Kick-off: mobile vacuum lifting crane for train doors

Rail depots change door leaves by hand or with a borrowed forklift. People get hurt and paint gets scratched. We will build a battery crane that one person drives and works on foot, gripping the door by its outer skin. Expect 30 a year. Price sits in the middle of the market: depots compare us with a forklift attachment, but will pay for safety. They repair machines themselves with a saw, lathe, drill and welder.

**The doors**
- Up to 300 kg, about 2.2 m tall and at least 0.7 m wide, with dry, painted skins bulging outward to a radius of 4 to 8 m.
- They arrive on their long edge and are hung upright. Operators grip within 100 mm of the centre of mass.

**The work**
- The full load is allowed out to 1.3 m ahead of the machine's front and 1.6 m beyond its side.
- The middle of an upright door goes from 1.2 to 2.4 m above the floor.
- The door can be set to within 3 mm.
- Twenty doors per charge, each with about two minutes of lifting and two of driving.

**The place**
- Indoor concrete floors with brake dust, 900 mm gangways, and short 4 % ramps taken unladen.
- At most 1,400 kg, for the works lift.
- At least 3.5 km/h.
- 24 V supply, with 2.9 kW for the main motors. It charges from a 230 V, 10 A socket.

**Safety**
- At the lowest vacuum at which lifting is allowed, the grip holds twice the rated load (EN 13155).
- A leak at one point, a power failure or an emergency stop must not drop the door.
- The machine must refuse any move that would tip it.

---

**What tries to tip it**

The door is light for a crane, but it hangs far out. I rate full load to 2.4 m ahead of the lifting column and 2.15 m to the side. At 2.4 m the door makes 300 × 9.81 × 2.4 = 7.1 kN m. The arm's own weight brings that to about 9 kN m at the boom's heel. This moment sizes the boom, column and slewing ring.

Ahead, the front wheels can reach out toward the load. Sideways, the gangway forbids width. Four wheels at the full 900 mm would put the wheel line about 0.41 m from the middle. A 1,400 kg machine, less 86 kg of jib and head, then resists with 1,314 × 0.41 = 539 kg m. The door, 1.6 m beyond the side, takes 492 and the jib and head about 100. It tips.

So the chassis is narrow, with two front wheels, one steered drive wheel and a pull-out stabiliser on each side. The support edge beside the column moves from 320 × 470 / 1,248 = 120 mm to about 760 mm. Each stabiliser is a solid 20 × 90 beam pulled out 500 mm. Its foot takes up to about 10.5 kN, if the near front wheel carries nothing, 527 mm beyond the guide: 5.5 kN m, or 205 MPa in S355. The strut swings 8° past upright, so the load holds it against its shoe, and a pin locks it.

Seven steel slabs behind the column weigh about 245 kg (31.2 litres × 7.85). Four batteries add 124 kg.

**Height without losing reach**

A boom alone could cover the height, but its tip swings in an arc, and the operator would correct the reach while hanging a door. I use a vertical mast with 600 mm of stroke for the straight lift. A boom, a 600 mm telescope and a jib do the placing.

The mast is a 150 mm square tube in a 190 mm one, so it cannot turn under the slewing torque. Round tubes would need a key. Fully raised, the pads are 245 mm apart and each set takes 9.3 / 0.245 = 38 kN. The column sees about 36 MPa at the collar's mouth. Lifting about 6.4 kN of weight against roughly 11.4 kN of pad friction (0.15 × 2 × 38) needs 18 kN. A 50 mm bore at 18 MPa gives 35 kN.

**Force at each joint**

Six electric drives would each need a motor, gearbox and brake. One 2.2 kW hydraulic pack serves five cylinders and the slewing motor, and holding valves lock the cylinders.

- Lift: a 70 mm bore gives 69 kN at 18 MPa. Its lever on the boom runs from 226 to 305 mm, so it gives at least 15.6 kN m for the 9 needed.
- Jib: with the jib level, door and head need about 4.3 kN m. The 63 mm cylinder gives at least 4.4 anywhere, and over 7 with the jib level.
- Tilt: 300 × 9.81 × 0.515, plus the head, is 1.7 kN m against 2.0.
- Slew: a bought worm drive gives 1.2 kN m and locks itself. The worst of the 16 M12 bolts on each face sees 4 × 9.3 / (16 × 0.25) = 9.3 kN.
- Travel: an unladen 4 % ramp with 2 % rolling drag needs 736 N × 0.105 m = 77 N m. The motor wheel peaks at 150.

The outer boom is 100 × 150 × 5 tube, at about 80 MPa where the lift cylinder pushes. The inner one, 70 × 120 × 6, sees about 90 MPa at the mouth.

**A grip that survives one leak**

At −80 kPa and a friction of 0.5, a 300 mm cup with 0.06 m² of working area holds 2.4 kN in shear. Two larger cups could meet the factor of two at −75 kPa, but after one leak the other would hold exactly the load, with nothing to spare. Four cups in two circuits hold 3.3 times the load at −80 kPa and 3.1 times at −75, where hoisting stops. One pair alone still holds at least 1.1 times at −75, even if the door is gripped 100 mm off centre. Each pair stands astride the hub.

The vacuum pump runs as long as a door is held, since a switch at −70 kPa would start it too late. It has its own fused supply that no stop, key or isolator cuts. Reservoirs with check valves cover a dead pump for a while. Release needs two sunk keys held together.

The 50 × 50 × 4 bar is bent 8° at both ends to follow the door. Cup stems float 30 mm, and ball joints give 10°. With the bar level and only the outer pair holding, it sees about 107 MPa at the disc's edge.

**Turning the door by hand**

Gripped 100 mm off centre, a door turns the bar with 0.29 kN m. A sprung 16 mm pin at 100 mm radius holds 0.5 kN m in one of eight holes. I leave out a powered rotator to save cost and weight at the tip. Two taper roller bearings carry the spindle, and two screw heads stop it before the hoses wind up. A handwheel and M20 screw swivel the bar to line the door up with its opening.

**Knowing when to refuse**

A pressure transducer on the lift cylinder and an angle sensor on the boom give the moment. With the boom near level, the limit is 8 MPa within 10° of ahead: 30.8 kN × 0.301 m = 9.3 kN m. Slewed further it is 7.2 MPa, and only toward a side whose stabiliser is out and pinned. Moves that reduce the moment stay live.

**Making thirty a year**

Plates are laser-, plasma- or flame-cut, tubes sawn, pins turned and ground, and covers folded. Pivot holes are reamed or bored after welding, so distortion doesn't spoil their alignment. Pins are 42CrMo4 in bushes or plain holes. Cylinders, slewing drive, motor wheel, bearings, valves and cups are bought.

**Hoses that follow six joints**

Sleeved bundles hang in a loop behind the column, with slack for mast, slew and lift. An energy chain beside the boom follows the telescope. Jib and tilt share one pair of oil lines through a diverter valve at the tip. This keeps the chain small, but the two move one at a time.

**Assembly and service**

The mast cylinder is pinned inside the collar first, then base slabs, wheels, steering, stabilisers, rear slabs, pump and batteries go in. The column is lowered over the cylinder and its top pads slide in. Slewing drive, turret, boom, jib, head and bar follow, with the covers last. The panels and hood unscrew, and two windows in the collar let a spanner reach the mast's hose unions.

**Check against the brief**

- 300 kg at the stated reach: 2.4 m ahead is 1.54 m past the front, and 2.15 m is 1.78 m past the side. Met on strength. Tipping is estimated at 519 kg ahead and 450 kg sideways, to be tested.
- Door height 1.2 to 2.4 m: met; with the mast up, the boom level and the jib raised 20° it stands at 2.8 m, and the cups come down to about 0.7 m.
- Door size: met; the cups span about 1.94 × 0.42 m.
- Curve of 4 to 8 m: met; the worst case, 8 m, uses about 21 of 30 mm of float. Toward 3 m or 15 m the rubber lips must make up a few millimetres.
- Turning and off-centre grip: missed. The pin holds the door, but turning it by hand takes up to 270 N at its end (0.29 kN m / 1.1 m), so to be tested. Once freed, an off-centre door can also swing into someone, so a self-locking hand worm gear must turn the spindle; its weight, guessed at 15 kg, may cost 0.11 m of reach (15 × 2.15 / 300) out of the 0.18 m to spare at the side. Its ratio, its teeth for 0.29 kN m and its place on the hub have still to be worked out.
- Gangway: met, 739 mm over the axle keepers' screws.
- Mass: met, 1,250 kg.
- Speed: met, 4 km/h for the 3.5 asked. Ramp: met, 77 of 150 N m.
- 24 V and 2.9 kW: met, with 2.2 for the pump and 0.7 for the drive. Charging: met, 6 A.
- Twenty doors: about 111 of 180 Ah for oil pump, drive and vacuum pump (120 A and 40 A, 40 minutes each, and 3 A for 80 minutes), to be tested.
- Setting to 3 mm: the first key step creeps at a tenth of full speed, 3 mm/s on the mast, but slewing still moves a door 2.4 m out at 21 mm/s. The operator works by eye, so to be tested. A hand can't time the 0.14 s that 3 mm takes, so a short press of a slew key gives one 0.1 s pulse of 2.1 mm, and only a press of over half a second creeps on. Valve lag, hose stretch and play in the worm may swallow so short a pulse, so its length must be tried out on the first machine.
- Grip factor: met by sum; at −75 kPa it is 3.1 for the four cups together. With a level door gripped 100 mm off centre, the most loaded cup carries 0.91 kN of the 2.25 it holds, a factor of 2.5; at −60 kPa it would have only about 2.0. The friction of 0.5 is assumed, and has to be tested on used doors.
- Emergency stop: met by layout, as the vacuum pump keeps its supply. Power failure: not shown. Gripped off centre, the four cups need about −30 kPa (0.91 / (0.5 × 0.06)). How long the two 0.7 L reservoirs keep that must be tried on used doors, and they must grow if it is too short to prop the door.
- Leak: met by sum. With a level door gripped 100 mm off centre and only the inner pair holding, one cup carries 1.96 kN. At −60 kPa it would hold only 1.8, so hoisting stops at −75 kPa, where it holds 0.5 × 75 × 0.06 = 2.25 kN. Whether the vacuum pump draws that much on used doors has to be tested, and so has how long the sound pair keeps the −66 kPa it needs (1.96 / (0.5 × 0.06) = 65.3) while the other pair leaks.
- Refusing to tip: to be tested.
- Repair with plain machines: met only in part. Sawn, turned and welded pieces can be remade; the relay board, ground pins and bought units are replaced whole.
- Price: not costed; parts and labour must be added up and set against a forklift attachment before release.

Weak spots, all still open:
- A stabiliser needs floor out to 0.89 m from the middle, so in a gangway the crane works only ahead. Question for the buyer: must any door be hung sideways from one?
- With the bar square to the arm, an upright door comes no nearer than about 1.93 m from the column. The buyer must say whether any has to hang closer.
- With their faces upright, the cups come no lower than about 0.7 m, so picking up a door that stands on the floor on its long edge is missed: it must arrive on a trolley or trestles. Question for the buyer: can every depot hold its doors 0.35 m up (0.7 − 0.7 / 2)?
- The slewing stops bend one turret cheek sideways, to about 270 MPa at 1.2 kN m. At the 1.7 kN m that the motor could reach it might yield, so the motor's relief valves are set for 1.2 kN m, and end contacts in the cam switch stop the slew at 87°, 3° before the stops. If a contact fails, a laden boom can still run into a stop, so operators must creep over the last few degrees. Care alone isn't enough: the blow has to be worked out, and the horns buffered or the cheek stiffened to suit.
- The column's tracks are bare and need grease in a dusty place, so the collar's mouth needs wipers, which aren't in the model yet.

The model below doesn't have the spindle's worm gear yet. Next:
1. Before release: gear the spindle, settle the slewing stops, add the wipers and cost the crane.
2. Before the first delivery: try out the slew pulses, and the vacuum pump and reservoirs on used doors.
3. Ask the buyer about the trestles, sideways work in gangways and doors closer in.

design.py (build123d, millimetres) builds the pieces and their assembly, and ends with product, the parts list, where each made piece names the folder of its shop programs. Its other words: bodies: what moves as one, the first standing still; joins: how the copies of a body hold; joints: a tree, each at 0 in the pose drawn; stops: copies that meet at the end of a range; loops: pins that close a linkage; couples: gears, screws, belts and cables; followers: pushed along until they touch; rolls: how it runs on the floor; springs: their two ends; cables: drawn only; order: each copy with the way it comes from, and how far; show: about six seconds of the product at work; along: threaded on before the wire is fixed; carries: the load of its use; yearly: how many are made in a year; spec: the ratings, loads, sizes and flows of such a product; drives: what moves each axis; tools: tool points with their payload; unit: two parts of one bought reducer or screw. Part 1 of 6:

FILE: design.py
"""Battery mini crane with a lifting mast, telescopic boom, jib and four-cup suction beam for train doors."""

import math
from collections import namedtuple

from build123d import *


Section = namedtuple("Section", "w h wall r")  # hollow section: width, height, wall, outer corner radius
Fold = namedtuple("Fold", "corners thick radius")  # bent strip: corners of its middle line, thickness, inner radius
Ram = namedtuple("Ram", "bore rod tube closed stroke start front pin eye foot_w head_w")  # lengths from the foot pin
Taper = namedtuple("Taper", "bore outer wide cone cup roller lean apex pitch")  # taper roller bearing, ISO 355
Clip = namedtuple("Clip", "thick groove slot lug back hole wide gap")  # shaft circlip, DIN 471

# Standard parts
PITCH = {3: 0.5, 4: 0.7, 5: 0.8, 6: 1, 8: 1.25, 10: 1.5, 12: 1.75, 16: 2, 20: 2.5}
CLEAR = {3: 3.4, 4: 4.5, 5: 5.5, 6: 6.6, 8: 9, 10: 11, 12: 13.5, 16: 17.5}
CAP_HEAD = {3: (5.5, 2.5), 4: (7, 3), 5: (8.5, 4), 6: (10, 5), 8: (13, 6), 10: (16, 8), 12: (18, 10)}  # head, key
HEXAGON = {8: (13, 5.3), 10: (16, 6.4), 12: (18, 7.5)}  # across flats, bolt head
LOCK_NUT = {16: (24, 14.8, 4.8)}  # across flats, hexagon, nylon ring
SINK = 2.24  # countersink diameter over thread diameter, ISO 10642
CLIPS = {8: Clip(0.8, 7.6, 0.9, 3.2, 1.5, 1.2, 2.4, 1.8), 12: Clip(1, 11.5, 1.1, 3.3, 1.8, 1.7, 3.4, 3.3), 20: Clip(1.2, 19, 1.3, 4, 2.6, 2, 4, 3.6), 25: Clip(1.2, 23.9, 1.3, 4.4, 3, 2, 4, 4.2), 30: Clip(1.5, 28.6, 1.6, 5, 3.5, 2, 4, 4.2)}
SHIMS, SHIM_T = {20: 28, 25: 35, 30: 42}, 2  # DIN 988; a pack under the pin's head is made up to suit the width of its rolled tube
PIN_PLAY, PIN_HEAD, PIN_END, END_PLAY, SIDE_PLAY = 0.05, 4, 3, 0.2, 0.5  # forks are welded in a jig, round a gauge
KEEPER_T, KEEPER_NECK, KEEPER_SCREW, KEEPER_THREAD = 4, 14, 26, 8
PRESS, CONE_PLAY, CUP_FIT, SEAL_FIT, WELD_GAP = 0.08, 0.015, 0.025, 0.3, 0.1
BUSH_WALL, BUSH_FLANGE, BUSH_LONG, BUSH_SHRINK, NIPPLE_THREAD = 5, 2.5, 30, 0.1, 6
PISTON, RAM_PLAY = 26, 0.4
ROLLERS, RACE_ANGLE, RING_CORNER = 17, 13.856, 1.5
RING_NUT_D, RING_NUT_PITCH, RING_NUT_OD, RING_NUT_T = 30, 1.5, 45, 7  # KM6
TAB_WASHER_T, TAB_SLOT, TAB_SLOT_FLOOR = 1.25, 6, 12.25  # MB6, and its slot in the shaft
SWITCH_THREAD, SWITCH_PITCH, SWITCH_LONG = 8, 1, 22  # inductive proximity switch, IEC 60947-5-2
PLATE = 10

# Load chart, by reach from the column; the crane tips at 1.3 times what the limiter allows, or more
#   within 10 degrees of ahead, the limiter trips at 8 MPa (9.3 kN m at the heel): 300 kg to 2.4 m, 250 kg to 2.7 m, 215 kg to 3 m
#   slewed further, on that side's stabiliser, at 7.2 MPa (8.4 kN m): 300 kg to 2.15 m, 260 kg to 2.4 m, 220 kg to 2.7 m, 185 kg to 3 m

# Chassis
HALF, REAR, SEAM, FRONT, CORNER = 350, -355, -95, 240, 200
UNDER, SILL, WAIST, TOP = 90, 170, 713, 900
FLOOR_T = 20
FLOOR = UNDER + FLOOR_T
LEG = Section(60, 80, 8, 12)
LEG_Y, LEG_END, LEG_MITRE, CROSS_X = HALF - LEG.w / 2, 728, 35, 310
INSIDE = HALF - LEG.w
AXLE_X, AXLE_D, WHEEL_D, WHEEL_W = 778, 20, 140, 56
RIM = Fold([(SEAM, 5 - HALF), (REAR + 5, 5 - HALF), (REAR + 5, HALF - 5), (SEAM, HALF - 5)], PLATE, CORNER - PLATE)
FORK_CAP = Fold([(742, 182), (787, 182), (851, 113)], 4, 6)
BULKHEAD_T, SKIN, BACK = 12, HALF - 3, REAR + 3
BULKHEAD_X = SEAM - BULKHEAD_T
SHELL = Fold([(BULKHEAD_X, 4 - SKIN), (BACK + 4, 4 - SKIN), (BACK + 4, SKIN - 4), (BULKHEAD_X, SKIN - 4)], 8, CORNER - 11)
HOOD = Fold([(SEAM, 1.5 - SKIN), (BACK + 1.5, 1.5 - SKIN), (BACK + 1.5, SKIN - 1.5), (SEAM, SKIN - 1.5)], 3, CORNER - 6)
RECESS_Z, RECESS_ARC = (235, 488), 18
DECK_T, PANEL_T = 5, 2
EAVES = TOP - DECK_T
POST, POST_T, POST_HOLE, POST_END = 30, 6, 17, 38
PANEL_Z = (SILL + POST_END, EAVES - POST_END)
VENT_X, VENT_LONG, VENT_WIDE, VENT_Z, VENT_PITCH, VENTS = (-17, 94), 88, 4, 802, 9, 9
BREAKER_X, BREAKER_Z, BREAKER_W, BREAKER_H, BREAKER_SCREWS = 183, 650, 28, 88, 108
DECK_SCREWS_X, HOOD_SCREWS_Y = (135, 215), (-290, -120, 130, 290)
HOOD_TAB, HOOD_TAB_T = 24, 6
HOOD_TABS = [tab for s in (-1, 1) for tab in ((-130, s * (SKIN - HOOD.thick - HOOD_TAB / 2)), (BACK + HOOD.thick + HOOD_TAB / 2, s * 130))]
SHELF_T, SHELF_X, SHELF_Y, SHELF_Z = 6, 207, 322, (178, 482, 786)
CABLE_X, CABLE_Z, CABLE_HOLE, CABLE_ROOM, BULKHEAD_WAY = 170, (452, 756, 850), 44, 39, (160, 860)
MAINS_WAY, MAINS_WAY_D = (-200, 862), 16

# Counterweight
SLAB_GAP, BEAD_ROOM, BASE_SLAB_T, BASE_SLABS, REAR_SLAB_T, REAR_SLABS, REAR_SLAB_X = 3, 10, 60, 2, 50, 5, -222
SLAB_TOP = FLOOR + BASE_SLAB_T * BASE_SLABS + REAR_SLAB_T * REAR_SLABS
PUMP_FLOOR = SLAB_TOP + FLOOR_T
TIE_SPOTS, TIE_LONG, TIE_HOLE = [(-275, -150), (-275, 150)], 430, 18

# Stabilisers
GUIDE, BEAM_W, BEAM_H = Section(30, 100, 4, 7), 20, 90
GUIDE_HALF, BEAM_TAIL, GUIDE_Z, PACKER_Y, PACKER_W, PACKER_H, PACKER_T, PACKER_HOLE = 324, 328, 405, 215, 40, 32, 20, 27
STABILISER_X = BULKHEAD_X - PACKER_T - GUIDE.w
GUIDE_SCREWS = [(s * PACKER_Y, GUIDE_Z + t * PACKER_HOLE) for s in (-1, 1) for t in (-1, 1)]
OUTREACH, STOP_SLOT = 500, 14
STOP_Y, REACH_SWITCH_Y = OUTREACH / 2, BEAM_TAIL - OUTREACH + 6  # the beam's tail uncovers the switch at full outreach
GLIDE_Y, GLIDE_D, GLIDE_T, GLIDE_HOLE = 316, 14, 0.9, 10  # under the beam at the guide's mouth, and on top of its tail
DETENT_Y, DETENT_THREAD, DETENT_LONG, DETENT_BALL, DETENT_STROKE, DETENT_HOLE, DETENT_BOSS_D = -240, 16, 24, 10, 3.5, 6.5, 28
DETENT_SEAT = (BEAM_H + math.sqrt(DETENT_BALL**2 - DETENT_HOLE**2)) / 2 + DETENT_STROKE - DETENT_BALL / 2
SHOE = Fold([(-38, -265), (-38, -343), (38, -343), (38, -265)], 4, 4)
SHOE_HALF, SHOE_WEB = SHOE.corners[2][0] + SHOE.thick / 2, SHOE.corners[1][1] + SHOE.thick / 2
SHOE_Z, GRIP_Z, GRIP_R, GRIP_H, SHOE_PACKER_W = (265, 463), 314, 27, 40, 62
BEAM_ENDS = (SHOE_WEB + PLATE, BEAM_TAIL)
STRUT = Section(70, 50, 5, 10)
STRUT_Z, STRUT_TAIL, STRUT_LONG, STRUT_END_T, STRUT_PIN, STRUT_WAY, STRUT_WAY_D = 312, 18, 245, 20, 20, 66, 10
STRUT_LEAN = 8  # past upright: the foot's ball stands 42 outside the pivot, so the load holds the strut against the edge of the shoe
STRUT_SWING = 90 + STRUT_LEAN
STRUT_Y = SHOE_WEB + (STRUT.h / 2 + (STRUT_Z - SHOE_Z[0]) * math.sin(math.radians(STRUT_LEAN))) / math.cos(math.radians(STRUT_LEAN))
LOCK_D, LOCK_HOLE, LOCK_TIP, LOCK_BALL, LOCK_BALL_OUT, LOCK_DRAW = 12, 12.2, 8, 5, 0.9, 90  # the pin lies under the folded strut, and behind the lowered one
LOCK_OFF = (STRUT.h + LOCK_HOLE) / 2
LOCK_ALONG = LOCK_OFF / math.tan(math.radians(STRUT_SWING / 2))
FOOT_D, FOOT_BALL, FOOT_BALL_Z, FOOT_NECK, FOOT_STEM, FOOT_THREAD = 70, 22, 14, 26, 60, 20
FOOT_REACH = STRUT_LONG + STRUT_END_T + FOOT_NECK
FOOT_TURNS = round(((STRUT_Z - FOOT_BALL_Z) / math.cos(math.radians(STRUT_LEAN)) - FOOT_REACH) / PITCH[FOOT_THREAD])  # down to a level floor

# Steering and tiller
STEER_X, DRIVE_D, DRIVE_W = -470, 210, 60
NOSE = Fold([(BACK, -88), (STEER_X - 88, -88), (STEER_X - 88, 88), (BACK, 88)], 4, 86)
NOSE_Z, NOSE_LIP, NOSE_LEG = 461, 435, 33
STEER_Z, STEER_T, STEER_HALF = 290, 20, 125
STEER_TOP = STEER_Z + STEER_T
BACK_BOLTS = [(y, z) for y in (-50, 50) for z in (335, 400)]
GUARD_T, GUARD_X, GUARD_Z, GUARD_BOLTS = 6, (-598, -362), (82, 108), (-378, -404)
SKIRT_T, SKIRT_LONG, SKIRT_H, STRIP_T, SKIRT_SCREWS = 4, 232, 80, 2, (-90, 0, 90)
STEER_BEARING = Taper(40, 80, 19.75, 18, 16, 9.4, 11.992, -131.026, 144.387)  # 30208
KINGPIN_Z, KINGPIN_FLANGE, KINGPIN_PCD, KINGPIN_BORE, STEER_SPAN = 230, 145, 124, 16, (26, 114.75)
KINGPIN_MOUTH, DRIVE_CHANNEL = [(16, 20), (34, 7), (62, 0)], 13  # the motor cable bends out under the flange
HOUSING_D, HOUSING_FLANGE, HOUSING_PCD, HOUSING_ENDS = 100, 150, 126, (16, 113)
DRUM_D, DRUM_WALL, DRUM_Z = 150, 5, (314, 428)
DRUM_LUG_W, DRUM_LUG_R, DRUM_LUG_T, STEER_STOP_Y = 16, 53, 12, 58
STEER_STOPS = [(STEER_X - (DRUM_LUG_W + CAP_HEAD[10][0]) / 2, s * STEER_STOP_Y) for s in (-1, 1)]
HUB_BORE, HUB_LONG, KEY_W, KEY_H, KEY_LONG, KEY_DEEP, KEYWAY_DEEP = 35, 28, 10, 8, 22, 5, 3.3  # DIN 6885
KEY_Z, KINGPIN_NECK = STEER_SPAN[1] + KEY_LONG / 2, STEER_SPAN[1] + HUB_LONG - 4
TILLER_WAY, TILLER_WAY_D = (0, 408), 10
TILLER_X, TILLER_Z, TILLER_LEAN, TILLER_SWING, TILLER_PIN = -594, 376, 11, 60, 12
TILLER = Section(50, 40, 3, 6)
TILLER_START, TILLER_KNEE, TILLER_CRANK, NECK_LONG, NECK_SCREWS = 105, 583, 41, 85, (45, 70)
BRACKET_T, BRACKET_HALF, BRACKET_Z, FOOT_PLATE_T = 8, 27, (340, 424), 6
SPRING_ANCHOR, SPRING_TOP, TILLER_STOP = (-26, -15), (8, 235), (21, 20)  # in the tiller's frame
TILLER_SWITCH_X, TILLER_CAM_R, TILLER_CAM_END = 39, 46, 52  # a cam on the foot covers the switch from 10 to 52 degrees of swing
GAS_SPRING = Ram(18, 10, 22, 212, 45, 20, 105, 8, 16, 33, 39)

# Top of the cabinet
CONSOLE = Fold([(-309, TOP), (-309, 999), (-113, 999), (-113, TOP)], 2, 4)
CONSOLE_Y, PANEL_HOLE, METER_HOLE = (-40, 112), 22.3, 52
METER_AT, KEY_AT, STOP_AT, ISOLATOR_AT, SOCKET_AT = (5, 945), (76, 960), (-150, 75), (-215, 35), (60, 840)
PENDANT_WAY, PENDANT_WAY_D = (-150, 860), 16
GAUGE_AT, SOUNDER_AT, RELEASE_KEYS = [(-38, 861), (38, 861)], (150, 866), (-90, 90)
FILLER_AT, FILLER_D = (-170, -245), 40
HOSE_WAYS, HOSE_WAY_D = [(-290, -95), (-222, -100), (-150, -165), (-262, 165)], 50
CRADLE = Fold([(-335, 924), (-335, TOP + 1), (-241, TOP + 1), (-241, 924)], 2, 2)
CRADLE_X, CRADLE_SCREWS, CRADLE_Y = (-72, 236), (-30, 190), -288
SHIELD = Fold([(-109, TOP + 1), (-136, TOP + 1), (-335, 1020)], 2, 4)
SHIELD_X, SHIELD_SCREWS, SHIELD_Y = (-92, 185), (-70, 160), -119

# Supply and controls
BATTERY, BATTERY_X, BATTERY_Y = (260, 180, 247), 68, 202
STRAP_W, STRAP_FOOT, STRAP_EAR = 40, 310, 266
STRAP = Fold([(106.5, 279), (106.5, 248.5), (293.5, 248.5), (293.5, 1.5), (322, 1.5)], 3, 3)
PUMP_X, PUMP_Z, PUMP_SCREWS = -205, 620, [(-287, 95), (-128, 95)]
VALVE_Z, VALVE_PITCH, VALVE_SCREWS = 795, 46, [(y, 795 + z) for y in (-165, 165) for z in (-20, 20)]
RAIL, RAIL_LONG, RAIL_Z, RAIL_SCREW = 20, 170, (425, 822), 72
EARTH_AT = (100, 840), (-280, 850)  # on the hood skirt and on the bulkhead
CONTROL_T, CONTROL_HALF, CONTROL_Z = 5, 88, (178, 838)
RESERVOIR_AT, CONTROLLER_AT, CONTACTOR_AT, FUSE_AT, BOARD_AT = [(-44, 298), (44, 298)], (0, 500), [(-58, 620), (0, 620)], (58, 620), (0, 746)
RESERVOIR_LUGS, CONTROLLER_LUGS, CONTACTOR_LUGS, SHELF_UNIT_LUGS, SHELF_UNIT_AT = 212, 100, 84, 210, (60, 258)
CONTROL_UNITS = [(at, RESERVOIR_LUGS) for at in RESERVOIR_AT] + [(CONTROLLER_AT, CONTROLLER_LUGS)] + [(at, CONTACTOR_LUGS) for at in (*CONTACTOR_AT, FUSE_AT)]
CONTROL_SCREWS = [(y, z + s * lugs / 2) for (y, z), lugs in CONTROL_UNITS for s in (-1, 1)]
BOARD_W, BOARD_H, BOARD_T, BOARD_HOLES, STANDOFF = 170, 130, 1.6, [(x, y) for x in (-80, 0, 80) for y in (-60, 60)], 10
BOARD_PLUGS = {"valves": (-40, 57), "feeds": (22, 57), "alarm": (60, 57), "sensors": (-77, -8), "console": (77, 8), "vacuum": (77, -28), "pendant": (-41, -57), "release": (13, -57), "contactors": (35, -57), "supply": (62, -57)}

# Mast
COLLAR, COLUMN = Section(190, 190, 12, 24), Section(150, 150, 12, 24)  # the column's four tracks are left bare, and greased
COLLAR_TOP, COLUMN_Z, MAST_STROKE = 1087, (165, 1455), 600
MAST_PINS_Z, MAST_PORT_Y, MAST_WINDOW = (135, 1348), 46, 44  # a spanner reaches each of the cylinder's unions through a window
MAST_RAM = Ram(50, 36, 60, MAST_PINS_Z[1] - MAST_PINS_Z[0], MAST_STROKE, 45, 760, 25, 45, 160, 121)
PAD_LONG, PAD_WIDE, PAD_T, PAD_EDGE = 100, 50, 9.75, 1.5  # each set is faced to suit its two tubes
PAD_THREAD, PAD_SCREWS, PAD_SINK = 6, (-30, 30), 1.5
PAD_SEAT, PAD_SEAT_WIDE, COLLAR_PAD_WIDE = 2, PAD_WIDE + 0.2, 80  # grooves in the column take the drag of its pads
MAST_PADS_Z = (200, 1045)
DECK_SCREWS = [(x, s * (COLLAR.h + PLATE) / 2) for x in DECK_SCREWS_X for s in (-1, 1)]

# Slew and turret
FLANGE_D, FLANGE_PLATE, SEAT_STOCK, FLANGE_BORE, SLEW_PCD, SLEW_BOLTS = 290, 20, 0.4, 60, 250, 16
FLANGE_T = FLANGE_PLATE - SEAT_STOCK
BOLT_CAP_D, BOLT_CAP_H, BOLT_CAP_TOP, BOLT_CAP_FIT = 23, 21, 2, 0.04
SLEW_RANGE, HORN_Y, HORN_W = 90, 186, 26  # the turret cheeks meet two horns of the column flange
SLEW_Z, SLEW_H, SLEW_D, SLEW_RATIO = COLUMN_Z[1] + FLANGE_T, 116, 316, 61
TURRET_Z = SLEW_Z + SLEW_H
CHEEK_Z = TURRET_Z + FLANGE_T
WORM_X, WORM_Z, WORM_ENDS, MOTOR_END = -168, SLEW_Z + 69, (-135, 110), 255
WORM_GUARD = Fold([(-150, TURRET_Z + 1.5), (-222, TURRET_Z + 1.5), (-222, TURRET_Z - 28)], 3, 3)
WORM_GUARD_Y, WORM_GUARD_SCREWS, WORM_GUARD_X = (-135, 175), (-95, 85), -180
CHEEK_T, CHEEK_Y, LOBE_X, WEB_X, WEB_TOP = 12, 61, 163, 55, 1790
HEEL, LIFT_FOOT, TIE_BAR, TIE_BAR_D, TIE_BAR_LONG, HEEL_PIN = (-25, 1873), (218, 1377), (2, 1756), 25, 196, 30
TRUNNION_D, TRUNNION_THREAD, TRUNNION_PITCH, TRUNNION_IN, TRUNNION_BUSH_D, TRUNNION_FLATS, TRUNNION_HEAD = 35, 30, 1.5, 18, 39, 27, 10
CHEEK_CLAMPS = [(x, CHEEK_Z - 10) for x in (185, 255)]  # hold the cheek for boring
LIFT_RAM = Ram(70, 40, 80, 386, 326, -45, 345, HEEL_PIN, 54, 120, 97)

# Boom, about the heel pin
BOOM_RISE, LIFT_RANGE, REACH_OUT = 3, (-20, 45), 600
BOOM, INNER = Section(100, 150, 5, 10), Section(70, 120, 6, 10)
BAND = Fold([(-40, 77.5), (52.5, 77.5), (52.5, -65)], 5, 6)  # two angles, clamped on the tube and welded
BOOM_X, INNER_X, BOOM_Z, TAIL_T, TIP_T = (-505, 1030), (-440, 1110), 107, 5, 20
BOOM_UNDER = BOOM_Z - BOOM.h / 2
HEEL_BOSS_D, HEEL_LUG_Y, LIFT_HEAD = 54, 28, (305, -5)
TELESCOPE_PINS_X, TAIL_HOSE_X, TAIL_HOSE_D, INNER_PAD_X = (-475, 315), -470, 50, -385
TAIL_SCREWS = [(0, s * ((BOOM.h - HOOD_TAB) / 2 - BOOM.wall)) for s in (-1, 1)]
TELESCOPE_RAM = Ram(40, 25, 50, TELESCOPE_PINS_X[1] - TELESCOPE_PINS_X[0], REACH_OUT, 40, 730, 20, 36, 86, 54)
TRAY = Fold([(-51.5, 72), (-51.5, 5.5), (-133.5, 5.5), (-133.5, -28)], 3, 3)
TRAY_X, TRAY_FLANGE_X, TRAY_SCREWS, LOW_SCREWS_Z = (320, 1065), (365, 920), (400, 640, 885), 58
CHAIN_Y, CHAIN_W, CHAIN_T, CHAIN_PITCH, CHAIN_CHEEK, CHAIN_PIN = -98, 60, 36, 66, 3, 12
CHAIN_FIXED, CHAIN_LOWER, CHAIN_UPPER, CHAIN_TURN, CHAIN_RANGE, CHAIN_SCREW_GAP = 866, 7, 10, 45, (-10, 56), 24
TOW_X, TOW_T = (1048, 1110), 6
PIPE_D, PIPE_WALL, PIPE_X, PIPE_Y, PIPE_Z, PIPE_GAP, PIPE_CLAMPS = 10, 1.5, (-455, -45), -66, 146, 22, (-360, -90)
TAIL_VALVE_X, ANGLE_SENSOR_X, BLOCK_SCREWS = -372, -220, (-30, 30)
JIB_PIN, JIB_FOOT, KNUCKLE_Y, KNUCKLE_T, ARM_PIN = (1237, 97), (1222, -68), 53, 12, 25
KNUCKLE_OUT = KNUCKLE_Y + KNUCKLE_T
HANGER_X, HANGER_T, JIB_VALVE_Z = (1148, 1190), 5, -160

# Jib, about its pin
JIB_DROP, JIB_RANGE, JIB_LONG, JIB_NOSE = 28, (-35, 85), 715, 36
JIB = Section(100, 80, 5, 10)
JIB_BOSS_D, JIB_BOSS_BEVEL, LUG_R, LUG_HEEL, RAM_Y, INNER_LUG_Y = 50, 2.5, 28, 85, 34, 8
JIB_HEAD, TILT_FOOT = (620, -85), (240, -105)
JIB_PIPE_X, JIB_PIPE_Z, JIB_CLAMPS = (125, 385), 8, (165, 335)
JIB_RAM = Ram(63, 35, 73, 478, 290, 58, 442, ARM_PIN, 45, 37, 31)
TILT_RAM = Ram(50, 30, 60, 420, 200, 58, 365, ARM_PIN, 45, 31, 37)

# Head, about the tilt pin
TILT_RANGE, TILT_HEAD, ROCKER_TOP, STAY_D = (-48, 42), (6, -152), (32, 157), 20
YOKE_X, YOKE_BACK_T, YOKE_T, YOKE_HALF, YOKE_R = 60, 12, 15, 78, 42
SWIVEL_X, SWIVEL_TURN, SWIVEL_RANGE, BARREL_D = 167, 25, (-25, 65), 70
SCREW_Z, SCREW_D, SCREW_ENDS, LEVER, LEVER_TURN, THRUST_AT = -60, 20, (-92, 176), 66, 160, (120, -105)  # tipped on its side, the laden head pushes the screw with 20 kN
BLOCK_D, BLOCK_FLATS, BLOCK_H, STEM_D, STEM_LONG, STEM_PLAY = 42, 32, 31, 30, 32, 0.1
THRUST_BLOCK_D, THRUST_BLOCK_H, THRUST_OD, THRUST_T, THRUST_RACE = 48, 36, 35, 10, 3.5  # ball thrust bearing 51104
THRUST_BORE, THRUST_D, THRUST_PLAY, SCREW_FLANGE, COLLAR_LONG, SCREW_TAIL_D, CROSS_PIN = 20.5, 28, 0.05, 6, 16, 12, 4
SCREW_SHOULDER = BLOCK_FLATS / 2 + THRUST_T + THRUST_PLAY
LEVER_Z, TOP_WEB_Z, HANDWHEEL_D, HANDWHEEL_HUB = -44, 45, 80, -60
CROSS_PINS = HANDWHEEL_HUB - 10, SCREW_SHOULDER + COLLAR_LONG / 2, SCREW_ENDS[1] - 6  # the last one stops the nut while the hand still has room
HUB_Y, HUB_D, HUB_X, FACE_T = -70, 90, (45, 128), 12
HUB_BEARING = Taper(35, 72, 18.25, 17, 15, 8.7, 11.931, -117.359, 129.395)  # 30207
HUB_SPAN, SPINDLE_FLANGE, SPINDLE_BOLTS = (60, 126), 110, [(y, z) for y in (-36, 36) for z in (-22, 22)]
DISC_X, DISC_D, INDEX_R, INDEX_HOLES, INDEX_HOLE, INDEX_MOUTH = 143, 260, 100, 8, 16.25, 18.5
SPIGOT_D, SPIGOT_LONG, BEAM_STOP_R, BEAM_STOP_TURN = 25, 8, 67, 160  # two screw heads meet before the hoses wind up
INDEX_PIN, INDEX_THREAD, INDEX_PITCH, INDEX_TRAVEL = 16, 24, 2, 11  # holds 0.5 kN m
SPINDLE_NECK = DISC_X - HUB_SPAN[0] - 4

# Suction bar; at -80 kPa and friction 0.5 each cup holds 2.4 kN in shear. Float and ball joints seat the cups on doors curved to 3 to 15 m
BAR = Section(50, 50, 4, 6)
BAR_X = DISC_X + PLATE + BAR.w / 2
BAR_STRAIGHT, BAR_BEND, BAR_RADIUS, BAR_END, BAR_CAP_T = 445, 8, 200, 528, 3
CUPS = [(845, -1), (406, 1), (-510, 1), (-845, -1)]  # place along the bar, side
CIRCUITS = [(1, 4), (2, 3)]  # each pair of cups stands astride the hub, and holds the door alone
CUP_D, CUP_OFFSET, CUP_BACK, CUP_FLOAT, CUP_STEM, CUP_THREAD, CUP_PITCH, CUP_THREAD_LONG = 300, 58, 92, 30, 20, 12, 1.5, 14
CUP_BALL, CUP_BALL_Z, CUP_TILT, STEM_HEAD, STEM_HEAD_D, STEM_FLATS, COUPLER_LONG = 30, 16, 10, 10, 27, 22, 36
CLAMP_H, CLAMP_T, CLAMP_BOLTS = 64, 6, [(y, z) for y in (-31, 31) for z in (-21, 21)]
SLEEVE_D, SLEEVE_X, SLEEVE_NOSE_D = 34, (-22, 37), 25
CUP_SPRING_D, CUP_SPRING_WIRE, CUP_SPRING_FREE = 32, 2.2, 70

BOTH = (-1, 1)
X, Y, Z = Vector(1, 0, 0), Vector(0, 1, 0), Vector(0, 0, 1)
CUT = Mode.SUBTRACT


# Sketches and features


def polar(radius, angle, about=(0, 0)):
    return about[0] + radius * math.cos(math.radians(angle)), about[1] + radius * math.sin(math.radians(angle))


def turned_by(point, angle):
    return polar(math.hypot(*point), math.degrees(math.atan2(point[1], point[0])) + angle)


def circle_of(diameter, count, first=0, about=(0, 0)):
    return [polar(diameter / 2, first + 360 * k / count, about) for k in range(count)]


def rounding(before, corner, after, radius):
    """Start, middle and end of the arc that rounds a corner, and the angle turned to the left."""
    come, go = (corner - before).normalized(), (after - corner).normalized()
    angle = math.atan2(come.cross(go).Z, come.dot(go))
    back = radius * math.tan(abs(angle) / 2)
    middle = corner + (go - come).normalized() * (math.hypot(radius, back) - radius)
    return corner - come * back, middle, corner + go * back, math.degrees(angle)


def face_through(turns):
    """A face whose rim runs through points, and through arcs given by three points."""
    edges = []
    for turn, following in zip(turns, turns[1:] + turns[:1]):
        if len(turn) == 3:
            edges.append(Edge.make_three_point_arc(*turn))
        if (turn[-1] - following[0]).length > 1e-6:
            edges.append(Edge.make_line(turn[-1], following[0]))
    face = Face(Wire(edges))
    return face if face.normal_at().Z > 0 else -face


def outline(*corners):
    """A face through corners (x, y), or (x, y, radius) where they are rounded."""
    spots = [Vector(*corner[:2]) for corner in corners]
    return face_through([rounding(spots[k - 1], spots[k], spots[(k + 1) % len(spots)], corner[2])[:3] if len(corner) > 2 else (spots[k],) for k, corner in enumerate(corners)])


def lobes(*circles):
    """A face whose rim wraps circles (x, y, radius) anticlockwise, as a belt does; radius 0 is a corner."""
    normals = []
    for (x0, y0, r0), (x1, y1, r1) in zip(circles, circles[1:] + circles[:1]):
        normals.append(math.degrees(math.atan2(y1 - y0, x1 - x0) - math.acos((r0 - r1) / math.hypot(x1 - x0, y1 - y0))))
    turns = []
    for k, (x, y, radius) in enumerate(circles):
        first, sweep = normals[k - 1], (normals[k] - normals[k - 1]) % 360
        turns.append([Vector(*polar(radius, first + sweep * share, (x, y))) for share in ((0, 0.5, 1) if radius else (0,))])
    return face_through(turns)


def oblong(x0, x1, y0, y1, radius=0):
    return outline(*[(x, y, radius) if radius else (x, y) for x, y in ((x0, y0), (x1, y0), (x1, y1), (x0, y1))])


def disc(diameter, at=(0, 0)):
    return Face(Wire.make_circle(diameter / 2, Plane((*at, 0))))


def hexagon(flats):
    return outline(*circle_of(flats / math.cos(math.radians(30)), 6))


def hollow(section):
    w, h, wall, r = section
    return Face(oblong(-w / 2, w / 2, -h / 2, h / 2, r).outer_wire(), [oblong(wall - w / 2, w / 2 - wall, wall - h / 2, h / 2 - wall, r - wall).outer_wire()])


def strip(fold):
    """The section of a bent strip."""
    spots, sides = [Vector(*corner) for corner in fold.corners], []
    bends = [rounding(*spots[k : k + 3], fold.radius + fold.thick / 2) for k in range(len(spots) - 2)]
    lefts = [Z.cross((b - a).normalized()) for a, b in zip(spots, spots[1:])]
    for off in (-fold.thick / 2, fold.thick / 2):
        arcs = [(a + p * off, m + (p + q).normalized() * off, b + q * off) for (a, m, b, _), p, q in zip(bends, lefts, lefts[1:])]
        sides.append([(spots[0] + lefts[0] * off,), *arcs, (spots[-1] + lefts[-1] * off,)])
    return face_through(sides[0] + [turn[::-1] for turn in sides[1][::-1]])


def profile(*points):
    """The half section of a turned piece, from (diameter, z) points."""
    return Plane.XZ * outline(*[(d / 2, z) for d, z in points])


def raised(face, z):
    return Pos(0, 0, z) * face


def block(x0, x1, y0, y1, z0, z1, radius=0, mode=Mode.ADD):
    extrude(raised(oblong(*sorted((x0, x1)), *sorted((y0, y1)), radius), z0), z1 - z0, dir=Z, mode=mode)


def barrel(diameter, start, way, length, mode=Mode.ADD):
    add(Solid.make_cylinder(diameter / 2, length, Plane(Vector(start), z_dir=way)), mode=mode)


def bore(diameter, start, way, depth):
    barrel(diameter, start, way, depth, CUT)


def cross_bore(diameter, through, way, length=400):
    bore(diameter, Vector(through) - way * length / 2, way, length)


def holes(diameter, spots):
    """Through holes along z."""
    with Locations(*[(x, y) for x, y in spots]):
        Hole(diameter / 2)


def countersink(thread, mouth, way, below=0):
    wide = SINK * thread + 2 * below
    add(Solid.make_cone(wide / 2, CLEAR[thread] / 2, (wide - CLEAR[thread]) / 2, Plane(Vector(mouth), z_dir=way)), mode=CUT)


def free_corners(part, fold):
    return part.edges().filter_by(lambda edge: math.isclose(edge.length, fold.thick))


def blind_thread(thread, mouth, way, depth):
    bore(thread, mouth, way, depth)
    bore(round(thread - PITCH[thread] + 0.01, 1), mouth, way, depth + 3 * PITCH[thread])


def tab_slot(neck, end):
    """The slot for a tab washer, along a shaft's thread."""
    extrude(Plane.YZ.offset(TAB_SLOT_FLOOR) * lobes((0, neck + 0.5 + TAB_SLOT / 2, TAB_SLOT / 2), (0, end + TAB_SLOT, TAB_SLOT / 2)), RING_NUT_D, mode=CUT)


def mitre(at, angle, about, side):
    """Saws a bar along z at a slant, and takes away the end on that side."""
    split(bisect_by=Plane((0, 0, at), z_dir=Z.rotate(about, angle)), keep=Keep.BOTTOM if side > 0 else Keep.TOP)


def tube_profile(outer, inner, z0, z1, edge=0.5, bevel=0.5):
    return profile((inner + 2 * edge, z0), (outer - 2 * bevel, z0), (outer, z0 + bevel), (outer, z1 - bevel), (outer - 2 * bevel, z1), (inner + 2 * edge, z1), (inner, z1 - edge), (inner, z0 + edge))


def cabinet_plan(front, inset):
    """The plan of the rounded rear of the cabinet, so far inside the rim's outer face."""
    return (front, inset - HALF), (front, HALF - inset), (REAR + inset, HALF - inset, CORNER - inset), (REAR + inset, inset - HALF, CORNER - inset)


def chain_links():
    """Each link's first pin (x, z) and heading in the boom's side view, from the foot on the tray to the towed end."""
    x, z = CHAIN_FIXED, TRAY.corners[1][1] + (TRAY.thick + CHAIN_T) / 2
    bend = range(180 - CHAIN_TURN, 0, -CHAIN_TURN)
    top = z + sum(polar(CHAIN_PITCH, heading)[1] for heading in bend)
    slope = math.degrees(math.asin((BOOM_Z - top) / (CHAIN_UPPER * CHAIN_PITCH)))
    links = []
    for heading in [180] * CHAIN_LOWER + list(bend) + [slope] * CHAIN_UPPER + [0]:
        links.append((x, z, heading))
        x, z = polar(CHAIN_PITCH, heading, (x, z))
    return links


LINKS = chain_links()
CHAIN_SCREWS = [[(polar(CHAIN_PITCH / 2, heading, (x, z))[0], CHAIN_Y + s * CHAIN_SCREW_GAP / 2) for s in BOTH] for x, z, heading in (LINKS[0], LINKS[-1])]


def pad_spots(section, z, crosswise):
    """The mouth and the inward way of each pad screw's hole in the four walls of a tube along z."""
    walls = [(X * s, section.w / 2) for s in BOTH] + [(Y * s, section.h / 2) for s in BOTH]
    return [(out * half + Z * z + (Z.cross(out) if crosswise else Z) * step, -out) for out, half in walls for step in PAD_SCREWS]


# Chassis: plates are drawn as they stand in the machine, and tubes along z


def make_floor_plate():
    with BuildPart() as part:
        extrude(outline((SEAM, -INSIDE), (FRONT, -INSIDE), (FRONT, INSIDE), (SEAM, INSIDE), *cabinet_plan(SEAM, PLATE + WELD_GAP)[1:], (SEAM, PLATE + WELD_GAP - HALF)), FLOOR_T)
        holes(16, TIE_SPOTS)
        holes(PLATE, [(SEAM, s * INSIDE) for s in BOTH])  # corner reliefs
    return part.part


def make_rim():
    with BuildPart() as part:
        extrude(strip(RIM), SILL - UNDER)
    return part.part


def make_leg():
    with BuildPart() as part:
        extrude(hollow(LEG), LEG_END - SEAM + LEG.h)
        mitre(LEG_END - SEAM, LEG_MITRE, Axis.X, 1)
    return part.part


def make_cross_member():
    with BuildPart() as part:
        extrude(hollow(LEG), 2 * INSIDE)
    return part.part


def make_fork_plate():
    with BuildPart() as part:
        extrude(outline((685, 88, 3), (705, 62, 20), (750, 48, 40), (825, 48, 40), (857, 58, 10), (857, 114, 12), (789, 187, 15), (718, 187, 20), (685, 177, 3)), PLATE)
        holes(AXLE_D, [(AXLE_X, WHEEL_D / 2)])
        holes(KEEPER_THREAD, [(AXLE_X, WHEEL_D / 2 + KEEPER_SCREW)])
    return part.part


def make_fork_cap():
    with BuildPart() as part:
        extrude(strip(FORK_CAP), LEG.w)
    return part.part


def make_collar():
    with BuildPart() as part:
        extrude(hollow(COLLAR), COLLAR_TOP - FLOOR)
        cross_bore(MAST_RAM.pin, Z * (MAST_PINS_Z[0] - FLOOR), X)
        bore(KEEPER_THREAD, Z * (MAST_PINS_Z[0] + KEEPER_SCREW - FLOOR), X, COLLAR.w)
        for s in BOTH:
            bore(MAST_WINDOW, (0, s * MAST_PORT_Y, MAST_PINS_Z[0] - FLOOR), X, COLLAR.w)
        for mouth, way in pad_spots(COLLAR, MAST_PADS_Z[1] - FLOOR, True):
            bore(CLEAR[PAD_THREAD], mouth, way, COLLAR.wall)
            countersink(PAD_THREAD, mouth, way)
    return part.part


def make_bulkhead():
    edge = [(HALF - PLATE - WELD_GAP, FLOOR), (HALF - PLATE - WELD_GAP, SILL), (SKIN, SILL), (SKIN, WAIST), (SKIN - HOOD.thick - 0.5, WAIST), (SKIN - HOOD.thick - 0.5, TOP - HOOD.thick)]
    with BuildPart() as part:
        extrude(outline(*edge, *[(-y, z) for y, z in edge[::-1]]), BULKHEAD_T)
        holes(CABLE_HOLE, [(s * BULKHEAD_WAY[0], BULKHEAD_WAY[1]) for s in BOTH])
        holes(MAINS_WAY_D, [MAINS_WAY])
        holes(MAINS_WAY_D, [(-STOP_Y, GUIDE_Z)])  # way to the left stabiliser's stop screw
        holes(CLEAR[12], GUIDE_SCREWS)
        holes(8, VALVE_SCREWS)
        for y in HOOD_SCREWS_Y:
            blind_thread(6, (y, TOP - HOOD.thick, BULKHEAD_T / 2), -Y, 12)
    return part.part


def make_partition():
    nose = FRONT - PANEL_T
    with BuildPart() as part:
        extrude(outline((SEAM, FLOOR), (FRONT, FLOOR), (FRONT, UNDER), (CROSS_X, UNDER), (CROSS_X, SILL), (nose, SILL), (nose, EAVES), (SEAM, EAVES)), PLATE)
        holes(CABLE_HOLE, [(CABLE_X, z) for z in CABLE_Z])
        holes(6, [(BATTERY_X, z + STRAP_EAR) for z in SHELF_Z[:2]])
        for x in DECK_SCREWS_X:
            blind_thread(6, (x, EAVES, PLATE / 2), -Y, 14)
    return part.part


def make_shelf():
    inner = COLLAR.h / 2 + PLATE
    with BuildPart() as part:
        extrude(outline((SEAM, inner), (SHELF_X, inner), (SHELF_X, SHELF_Y, 5), (SEAM + POST, SHELF_Y, 5), (SEAM, SHELF_Y - 10)), SHELF_T)
        holes(6, [(BATTERY_X, STRAP_FOOT), *[(SHELF_UNIT_AT[0] + s * SHELF_UNIT_LUGS / 2, SHELF_UNIT_AT[1]) for s in BOTH]])
    return part.part


def make_battery_frame():
    inner, (long, wide, _) = COLLAR.h / 2 + PLATE, BATTERY
    with BuildPart() as part:
        extrude(oblong(2 * BATTERY_X - SHELF_X, SHELF_X, inner, BATTERY_Y + wide / 2 - 10, 2), SHELF_T)
        block(BATTERY_X - long / 2 - SIDE_PLAY, BATTERY_X + long / 2 + SIDE_PLAY, BATTERY_Y - wide / 2 - SIDE_PLAY, HALF, 0, SHELF_T, 3, CUT)
    return part.part


def make_post():
    with BuildPart() as part:
        extrude(outline((0, 0), (POST, 0), (POST, POST_T), (POST_T, POST_T), (POST_T, POST), (0, POST)), EAVES - SILL)
        for z in PANEL_Z:
            bore(6, (POST_HOLE, 0, z - SILL), Y, POST_T)
            bore(6, (0, POST_HOLE, z - SILL), X, POST_T)
    return part.part


def make_control_rail():
    with BuildPart() as part:
        extrude(oblong(0, RAIL, -RAIL / 2, RAIL / 2), RAIL_LONG / 2, both=True)
        for s in BOTH:
            cross_bore(6, Z * s * RAIL_SCREW, X)
    return part.part


def make_rear_shell():
    with BuildPart() as part:
        extrude(raised(strip(SHELL), SILL), WAIST - SILL)
        for s in BOTH:
            centre = (REAR + CORNER, s * (HALF - CORNER))
            far = polar(2 * CORNER, s * (90 + RECESS_ARC), centre)
            extrude(raised(outline(centre, far, (0, far[1]), (0, centre[1])), RECESS_Z[0]), RECESS_Z[1] - RECESS_Z[0], mode=CUT)
        for y, z in BACK_BOLTS:
            bore(CLEAR[12], (BACK, y, z), X, SHELL.thick)
        bore(28, (BACK, 0, NOSE_Z - 19), X, SHELL.thick)
    return part.part


def make_nose_skirt():
    with BuildPart() as part:
        extrude(raised(strip(NOSE), STEER_TOP + 2), NOSE_Z - STEER_TOP - 2)
        block(BACK - NOSE_LEG, STEER_X - HALF, -HALF, HALF, 0, NOSE_LIP, mode=CUT)
    return part.part


def make_nose_lid():
    radius = NOSE.radius + NOSE.thick
    with BuildPart() as part:
        extrude(lobes((BACK, -radius, 0), (BACK, radius, 0), (STEER_X, 0, radius)), DECK_T)
    return part.part


def make_base_slab():
    with BuildPart() as part:
        extrude(outline(*cabinet_plan(BULKHEAD_X - BEAD_ROOM, 11 + SLAB_GAP)), BASE_SLAB_T)
        holes(TIE_HOLE, TIE_SPOTS)
    return part.part


def make_rear_slab():
    with BuildPart() as part:
        extrude(outline(*cabinet_plan(BULKHEAD_X, 11 + SLAB_GAP)), REAR_SLAB_T)
        block(REAR_SLAB_X, 0, -HALF, HALF, 0, REAR_SLAB_T, mode=CUT)
        block(REAR - 30, REAR + 50, -75, 75, 0, REAR_SLAB_T, 12, CUT)  # clears the steering bolts and cables
        holes(TIE_HOLE, TIE_SPOTS)
    return part.part


def make_pump_plate():
    with BuildPart() as part:
        extrude(outline(*cabinet_plan(BULKHEAD_X - SLAB_GAP, 11 + SLAB_GAP)), FLOOR_T)
        block(REAR - 30, REAR + 50, -75, 75, 0, FLOOR_T, 12, CUT)
        for s in BOTH:
            block(REAR_SLAB_X + 8, 0, s * (REACH_SWITCH_Y + 20), s * (DETENT_Y - 20), 0, FLOOR_T, 10, CUT)  # way to the switches and detents
        holes(CLEAR[16], TIE_SPOTS)
        holes(10, PUMP_SCREWS)
    return part.part


# Covers


def make_side_panel():
    with BuildPart() as part:
        with BuildSketch():
            add(oblong(SEAM + 2, FRONT, SILL + 2, EAVES - 1, 2))
            with Locations(*[(x, VENT_Z + k * VENT_PITCH) for x in VENT_X for k in range(VENTS)]):
                SlotOverall(VENT_LONG, VENT_WIDE, mode=CUT)
            with Locations((BREAKER_X, BREAKER_Z)):
                RectangleRounded(BREAKER_W, BREAKER_H, 2, mode=CUT)
        extrude(amount=PANEL_T)
        holes(CLEAR[6], [(x, z) for x in (SEAM + POST_HOLE, FRONT - PANEL_T - POST_HOLE) for z in PANEL_Z])
        holes(CLEAR[4], [(BREAKER_X, BREAKER_Z + s * BREAKER_SCREWS / 2) for s in BOTH])
    return part.part


def make_front_panel():
    with BuildPart() as part:
        extrude(oblong(0.5 - SKIN, SKIN - 0.5, SILL + 2, EAVES - 1, 2), PANEL_T)
        holes(CLEAR[6], [(s * (SKIN - POST_HOLE), z) for s in BOTH for z in PANEL_Z])
        holes(PENDANT_WAY_D, [PENDANT_WAY])
        holes(METER_HOLE, GAUGE_AT)
        holes(PANEL_HOLE, [SOUNDER_AT])
    return part.part


def make_deck():
    half, gap = SKIN + PANEL_T, COLLAR.w / 2 + 1.5
    with BuildPart() as part:
        extrude(outline((SEAM + 1, -half), (FRONT, -half, 3), (FRONT, half, 3), (SEAM + 1, half), (SEAM + 1, gap), (gap, gap, COLLAR.r), (gap, -gap, COLLAR.r), (SEAM + 1, -gap)), DECK_T)
        holes(CLEAR[6], DECK_SCREWS)
        holes(5, [(x, CRADLE_Y) for x in CRADLE_SCREWS] + [(x, SHIELD_Y) for x in SHIELD_SCREWS])
    return part.part


def make_hood_skirt():
    with BuildPart() as part:
        extrude(raised(strip(HOOD), WAIST), TOP - HOOD.thick - WAIST)
        bore(PANEL_HOLE, (BACK, *SOCKET_AT), X, HOOD.thick)
    return part.part


def make_hood_tab():
    with BuildPart() as part:
        extrude(oblong(-HOOD_TAB / 2, HOOD_TAB / 2, -HOOD_TAB / 2, HOOD_TAB / 2, 2), HOOD_TAB_T)
        holes(6, [(0, 0)])
    return part.part


def make_hood_lid():
    with BuildPart() as part:
        with BuildSketch():
            add(outline(*cabinet_plan(SEAM, 3)))
            with Locations(*[(SEAM, y) for y in HOOD_SCREWS_Y]):
                SlotCenterToCenter(BULKHEAD_T, CLEAR[6], mode=CUT)
            add(oblong(CONSOLE.corners[0][0] + 10, CONSOLE.corners[-1][0] - 10, CONSOLE_Y[0] + 10, CONSOLE_Y[1] - 10, 8), mode=CUT)
        extrude(amount=HOOD.thick)
        holes(FILLER_D + 4, [FILLER_AT])
        holes(HOSE_WAY_D, HOSE_WAYS)
        holes(CLEAR[6], HOOD_TABS)
    return part.part


def make_console_cover():
    rear, top = CONSOLE.corners[1]
    with BuildPart() as part:
        extrude(raised(strip(CONSOLE), -CONSOLE_Y[1]), CONSOLE_Y[1] - CONSOLE_Y[0])
        for size, (y, z) in ((METER_HOLE, METER_AT), (PANEL_HOLE, KEY_AT)):
            cross_bore(size, (rear, z, -y), X, 10)
        for x, y in (STOP_AT, ISOLATOR_AT):
            cross_bore(PANEL_HOLE, (x, top, -y), Y, 10)
    return part.part


def make_console_side():
    (rear, top), front, half = CONSOLE.corners[1], CONSOLE.corners[2][0], CONSOLE.thick / 2 + 0.2
    with BuildPart() as part:
        extrude(outline((rear + half, TOP), (front - half, TOP), (front - half, top - half, CONSOLE.radius), (rear + half, top - half, CONSOLE.radius)), CONSOLE.thick)
    return part.part


def make_pendant_cradle():
    with BuildPart() as part:
        extrude(raised(strip(CRADLE), CRADLE_X[0]), CRADLE_X[1] - CRADLE_X[0])
        fillet(free_corners(part, CRADLE), 10)
        for x in CRADLE_SCREWS:
            cross_bore(CLEAR[5], (CRADLE_Y, TOP, x), Y, 10)
    return part.part


def make_pendant_shield():
    with BuildPart() as part:
        extrude(raised(strip(SHIELD), SHIELD_X[0]), SHIELD_X[1] - SHIELD_X[0])
        fillet(free_corners(part, SHIELD), 10)
        for x in SHIELD_SCREWS:
            cross_bore(CLEAR[5], (SHIELD_Y, TOP, x), Y, 10)
    return part.part


def make_battery_strap():
    with BuildPart() as part:
        extrude(strip(STRAP), STRAP_W / 2, both=True)
        cross_bore(CLEAR[6], (STRAP.corners[0][0], STRAP_EAR, 0), X, 10)
        cross_bore(CLEAR[6], (STRAP_FOOT, 0, 0), Y, 10)
    return part.part


def make_control_plate():
    with BuildPart() as part:
        extrude(oblong(-CONTROL_HALF, CONTROL_HALF, *CONTROL_Z, 5), CONTROL_T)
        holes(CLEAR[6], [(s * RAIL_SCREW, z) for s in BOTH for z in RAIL_Z])
        holes(5, CONTROL_SCREWS)
        holes(3, [(BOARD_AT[0] + y, BOARD_AT[1] + z) for y, z in BOARD_HOLES])
    return part.part


def make_relay_board():
    with BuildPart() as part:
        extrude(oblong(-BOARD_W / 2, BOARD_W / 2, -BOARD_H / 2, BOARD_H / 2), BOARD_T)
        holes(3.2, BOARD_HOLES)
    return part.part


# Stabilisers, drawn for the one that pulls out toward -y


def make_guide_tube():
    with BuildPart() as part:
        extrude(hollow(GUIDE), GUIDE_HALF, both=True)
        with BuildSketch(Plane.YZ.offset(-GUIDE.w / 2)):
            SlotOverall(OUTREACH + CAP_HEAD[8][0], STOP_SLOT, rotation=90)
        extrude(amount=GUIDE.wall, mode=CUT)
        bore(CLEAR[DETENT_THREAD], Z * -DETENT_Y, Y, GUIDE.h)
        bore(SWITCH_THREAD, Z * -REACH_SWITCH_Y, Y, GUIDE.h)
        bore(GLIDE_HOLE, Z * GLIDE_Y, -Y, GUIDE.h)
    return part.part


def make_detent_boss():
    with BuildPart() as part:
        extrude(disc(DETENT_BOSS_D), DETENT_THREAD)
        holes(DETENT_THREAD, [(0, 0)])
    return part.part


def make_guide_packer():
    with BuildPart() as part:
        extrude(oblong(-PACKER_W / 2, PACKER_W / 2, -PACKER_H / 2, PACKER_H / 2, 3), PACKER_T)
        holes(12, [(0, 0)])
    return part.part


def make_outrigger_beam():
    with BuildPart() as part:
        block(-BEAM_W / 2, BEAM_W / 2, -BEAM_H / 2, BEAM_H / 2, -BEAM_ENDS[1], -BEAM_ENDS[0])
        cross_bore(8, Z * -STOP_Y, X)
        bore(GLIDE_HOLE, (0, BEAM_H / 2, -GLIDE_Y), -Y, 6)
        for out in (0, OUTREACH):
            bore(DETENT_HOLE, (0, BEAM_H / 2, -DETENT_Y - out), -Y, 3)
    return part.part


def make_glide():
    shank = GLIDE_HOLE + PRESS
    with BuildPart() as part:
        revolve(profile((0, -GLIDE_T), (GLIDE_D - 1, -GLIDE_T), (GLIDE_D, 0.5 - GLIDE_T), (GLIDE_D, 0), (shank, 0), (shank, 4.5), (shank - 1, 5), (0, 5)), Axis.Z)
    return part.part


def make_shoe_packer():
    with BuildPart() as part:
        extrude(oblong(-SHOE_PACKER_W / 2, SHOE_PACKER_W / 2, -GUIDE.h / 2, GUIDE.h / 2, 3), PLATE)
    return part.part


def make_outrigger_shoe():
    with BuildPart() as part:
        extrude(raised(strip(SHOE), SHOE_Z[0]), SHOE_Z[1] - SHOE_Z[0])
        cross_bore(STRUT_PIN, (0, STRUT_Y, STRUT_Z), X)
        cross_bore(LOCK_HOLE, (0, STRUT_Y + LOCK_ALONG, STRUT_Z - LOCK_OFF), X)
        with BuildSketch(Plane.XZ.offset(HALF)):  # hand hole
            add(outline((-GRIP_R, GRIP_Z, 3), (GRIP_R, GRIP_Z, 3), (GRIP_R, GRIP_Z + GRIP_H, GRIP_R), (-GRIP_R, GRIP_Z + GRIP_H, GRIP_R)))
        extrude(amount=-20, mode=CUT)
    return part.part


def make_strut():
    with BuildPart() as part:
        extrude(raised(hollow(STRUT), -STRUT_TAIL), STRUT_TAIL + STRUT_LONG)
        cross_bore(STRUT_PIN, (0, 0, 0), X)
        bore(SWITCH_THREAD, Z * LOCK_ALONG, -Y, STRUT.h)  # the switch faces the lock pin once the strut is down
        bore(STRUT_WAY_D, Z * STRUT_WAY, -Y, STRUT.h)
    return part.part


def make_strut_end():
    with BuildPart() as part:
        extrude(oblong(-STRUT.w / 2, STRUT.w / 2, -STRUT.h / 2, STRUT.h / 2, STRUT.r), STRUT_END_T)
        holes(FOOT_THREAD, [(0, 0)])
    return part.part


# Steering; round pieces are drawn from the kingpin's lower face


def make_steering_plate():
    with BuildPart() as part:
        extrude(lobes((BACK, -STEER_HALF, 0), (BACK, STEER_HALF, 0), (-420, STEER_HALF, 0), (STEER_X, 0, 84), (-420, -STEER_HALF, 0)), STEER_T)
        holes(HOUSING_D + 1, [(STEER_X, 0)])
        holes(8, circle_of(HOUSING_PCD, 6, 0, (STEER_X, 0)))
        holes(10, STEER_STOPS)
        for x in GUARD_BOLTS:
            for s in BOTH:
                blind_thread(8, (x, s * STEER_HALF, STEER_T / 2), Y * -s, 16)
    return part.part


def make_steering_back():
    with BuildPart() as part:
        extrude(outline((-75, STEER_TOP), (75, STEER_TOP), (75, 424, 8), (-75, 424, 8)), STEER_T)
        holes(12, BACK_BOLTS)
    return part.part

def make_steering_housing():
    low, high = HOUSING_ENDS
    seat, flange = STEER_BEARING.outer - CUP_FIT, STEER_Z - KINGPIN_Z
    first, second = STEER_SPAN[0] + STEER_BEARING.wide, STEER_SPAN[1] - STEER_BEARING.wide
    with BuildPart() as part:
        revolve(profile((seat + 2, low), (HOUSING_D - 2, low), (HOUSING_D, low + 1), (HOUSING_D, flange - 14), (HOUSING_FLANGE - 2, flange - 14), (HOUSING_FLANGE, flange - 13), (HOUSING_FLANGE, flange), (HOUSING_D, flange), (HOUSING_D, high - 1), (HOUSING_D - 2, high),
                        (seat + 2, high), (seat, high - 1), (seat, second), (seat - 8, second), (seat - 8, first), (seat, first), (seat, low + 1)), Axis.Z)
        holes(CLEAR[8], circle_of(HOUSING_PCD, 6))
    return part.part


def make_kingpin():
    seat, hub = STEER_BEARING.bore - CONE_PLAY, HUB_BORE - PIN_PLAY
    shoulder = STEER_SPAN[1] - 2
    thread, end = KINGPIN_NECK, KINGPIN_NECK + 16
    with BuildPart() as part:
        revolve(profile(*KINGPIN_MOUTH, (KINGPIN_FLANGE - 2, 0), (KINGPIN_FLANGE, 1), (KINGPIN_FLANGE, 13), (KINGPIN_FLANGE - 2, 14), (50, 14), (50, STEER_SPAN[0] - 1), (48, STEER_SPAN[0]), (seat, STEER_SPAN[0]), (seat, shoulder - 1), (seat - 2, shoulder), (hub, shoulder), (hub, thread),
                        (RING_NUT_D - 2.5, thread), (RING_NUT_D - 2.5, thread + 4), (RING_NUT_D, thread + 4), (RING_NUT_D, end - 1.5), (RING_NUT_D - 3, end), (KINGPIN_BORE, end)), Axis.Z)
        holes(CLEAR[10], circle_of(KINGPIN_PCD, 4, 45))
        with BuildSketch(Plane.YZ.offset(HUB_BORE / 2 - KEY_DEEP)):
            with Locations((0, KEY_Z)):
                SlotOverall(KEY_LONG, KEY_W, rotation=90)
        extrude(amount=KEY_H, mode=CUT)
        tab_slot(thread, end)
    return part.part
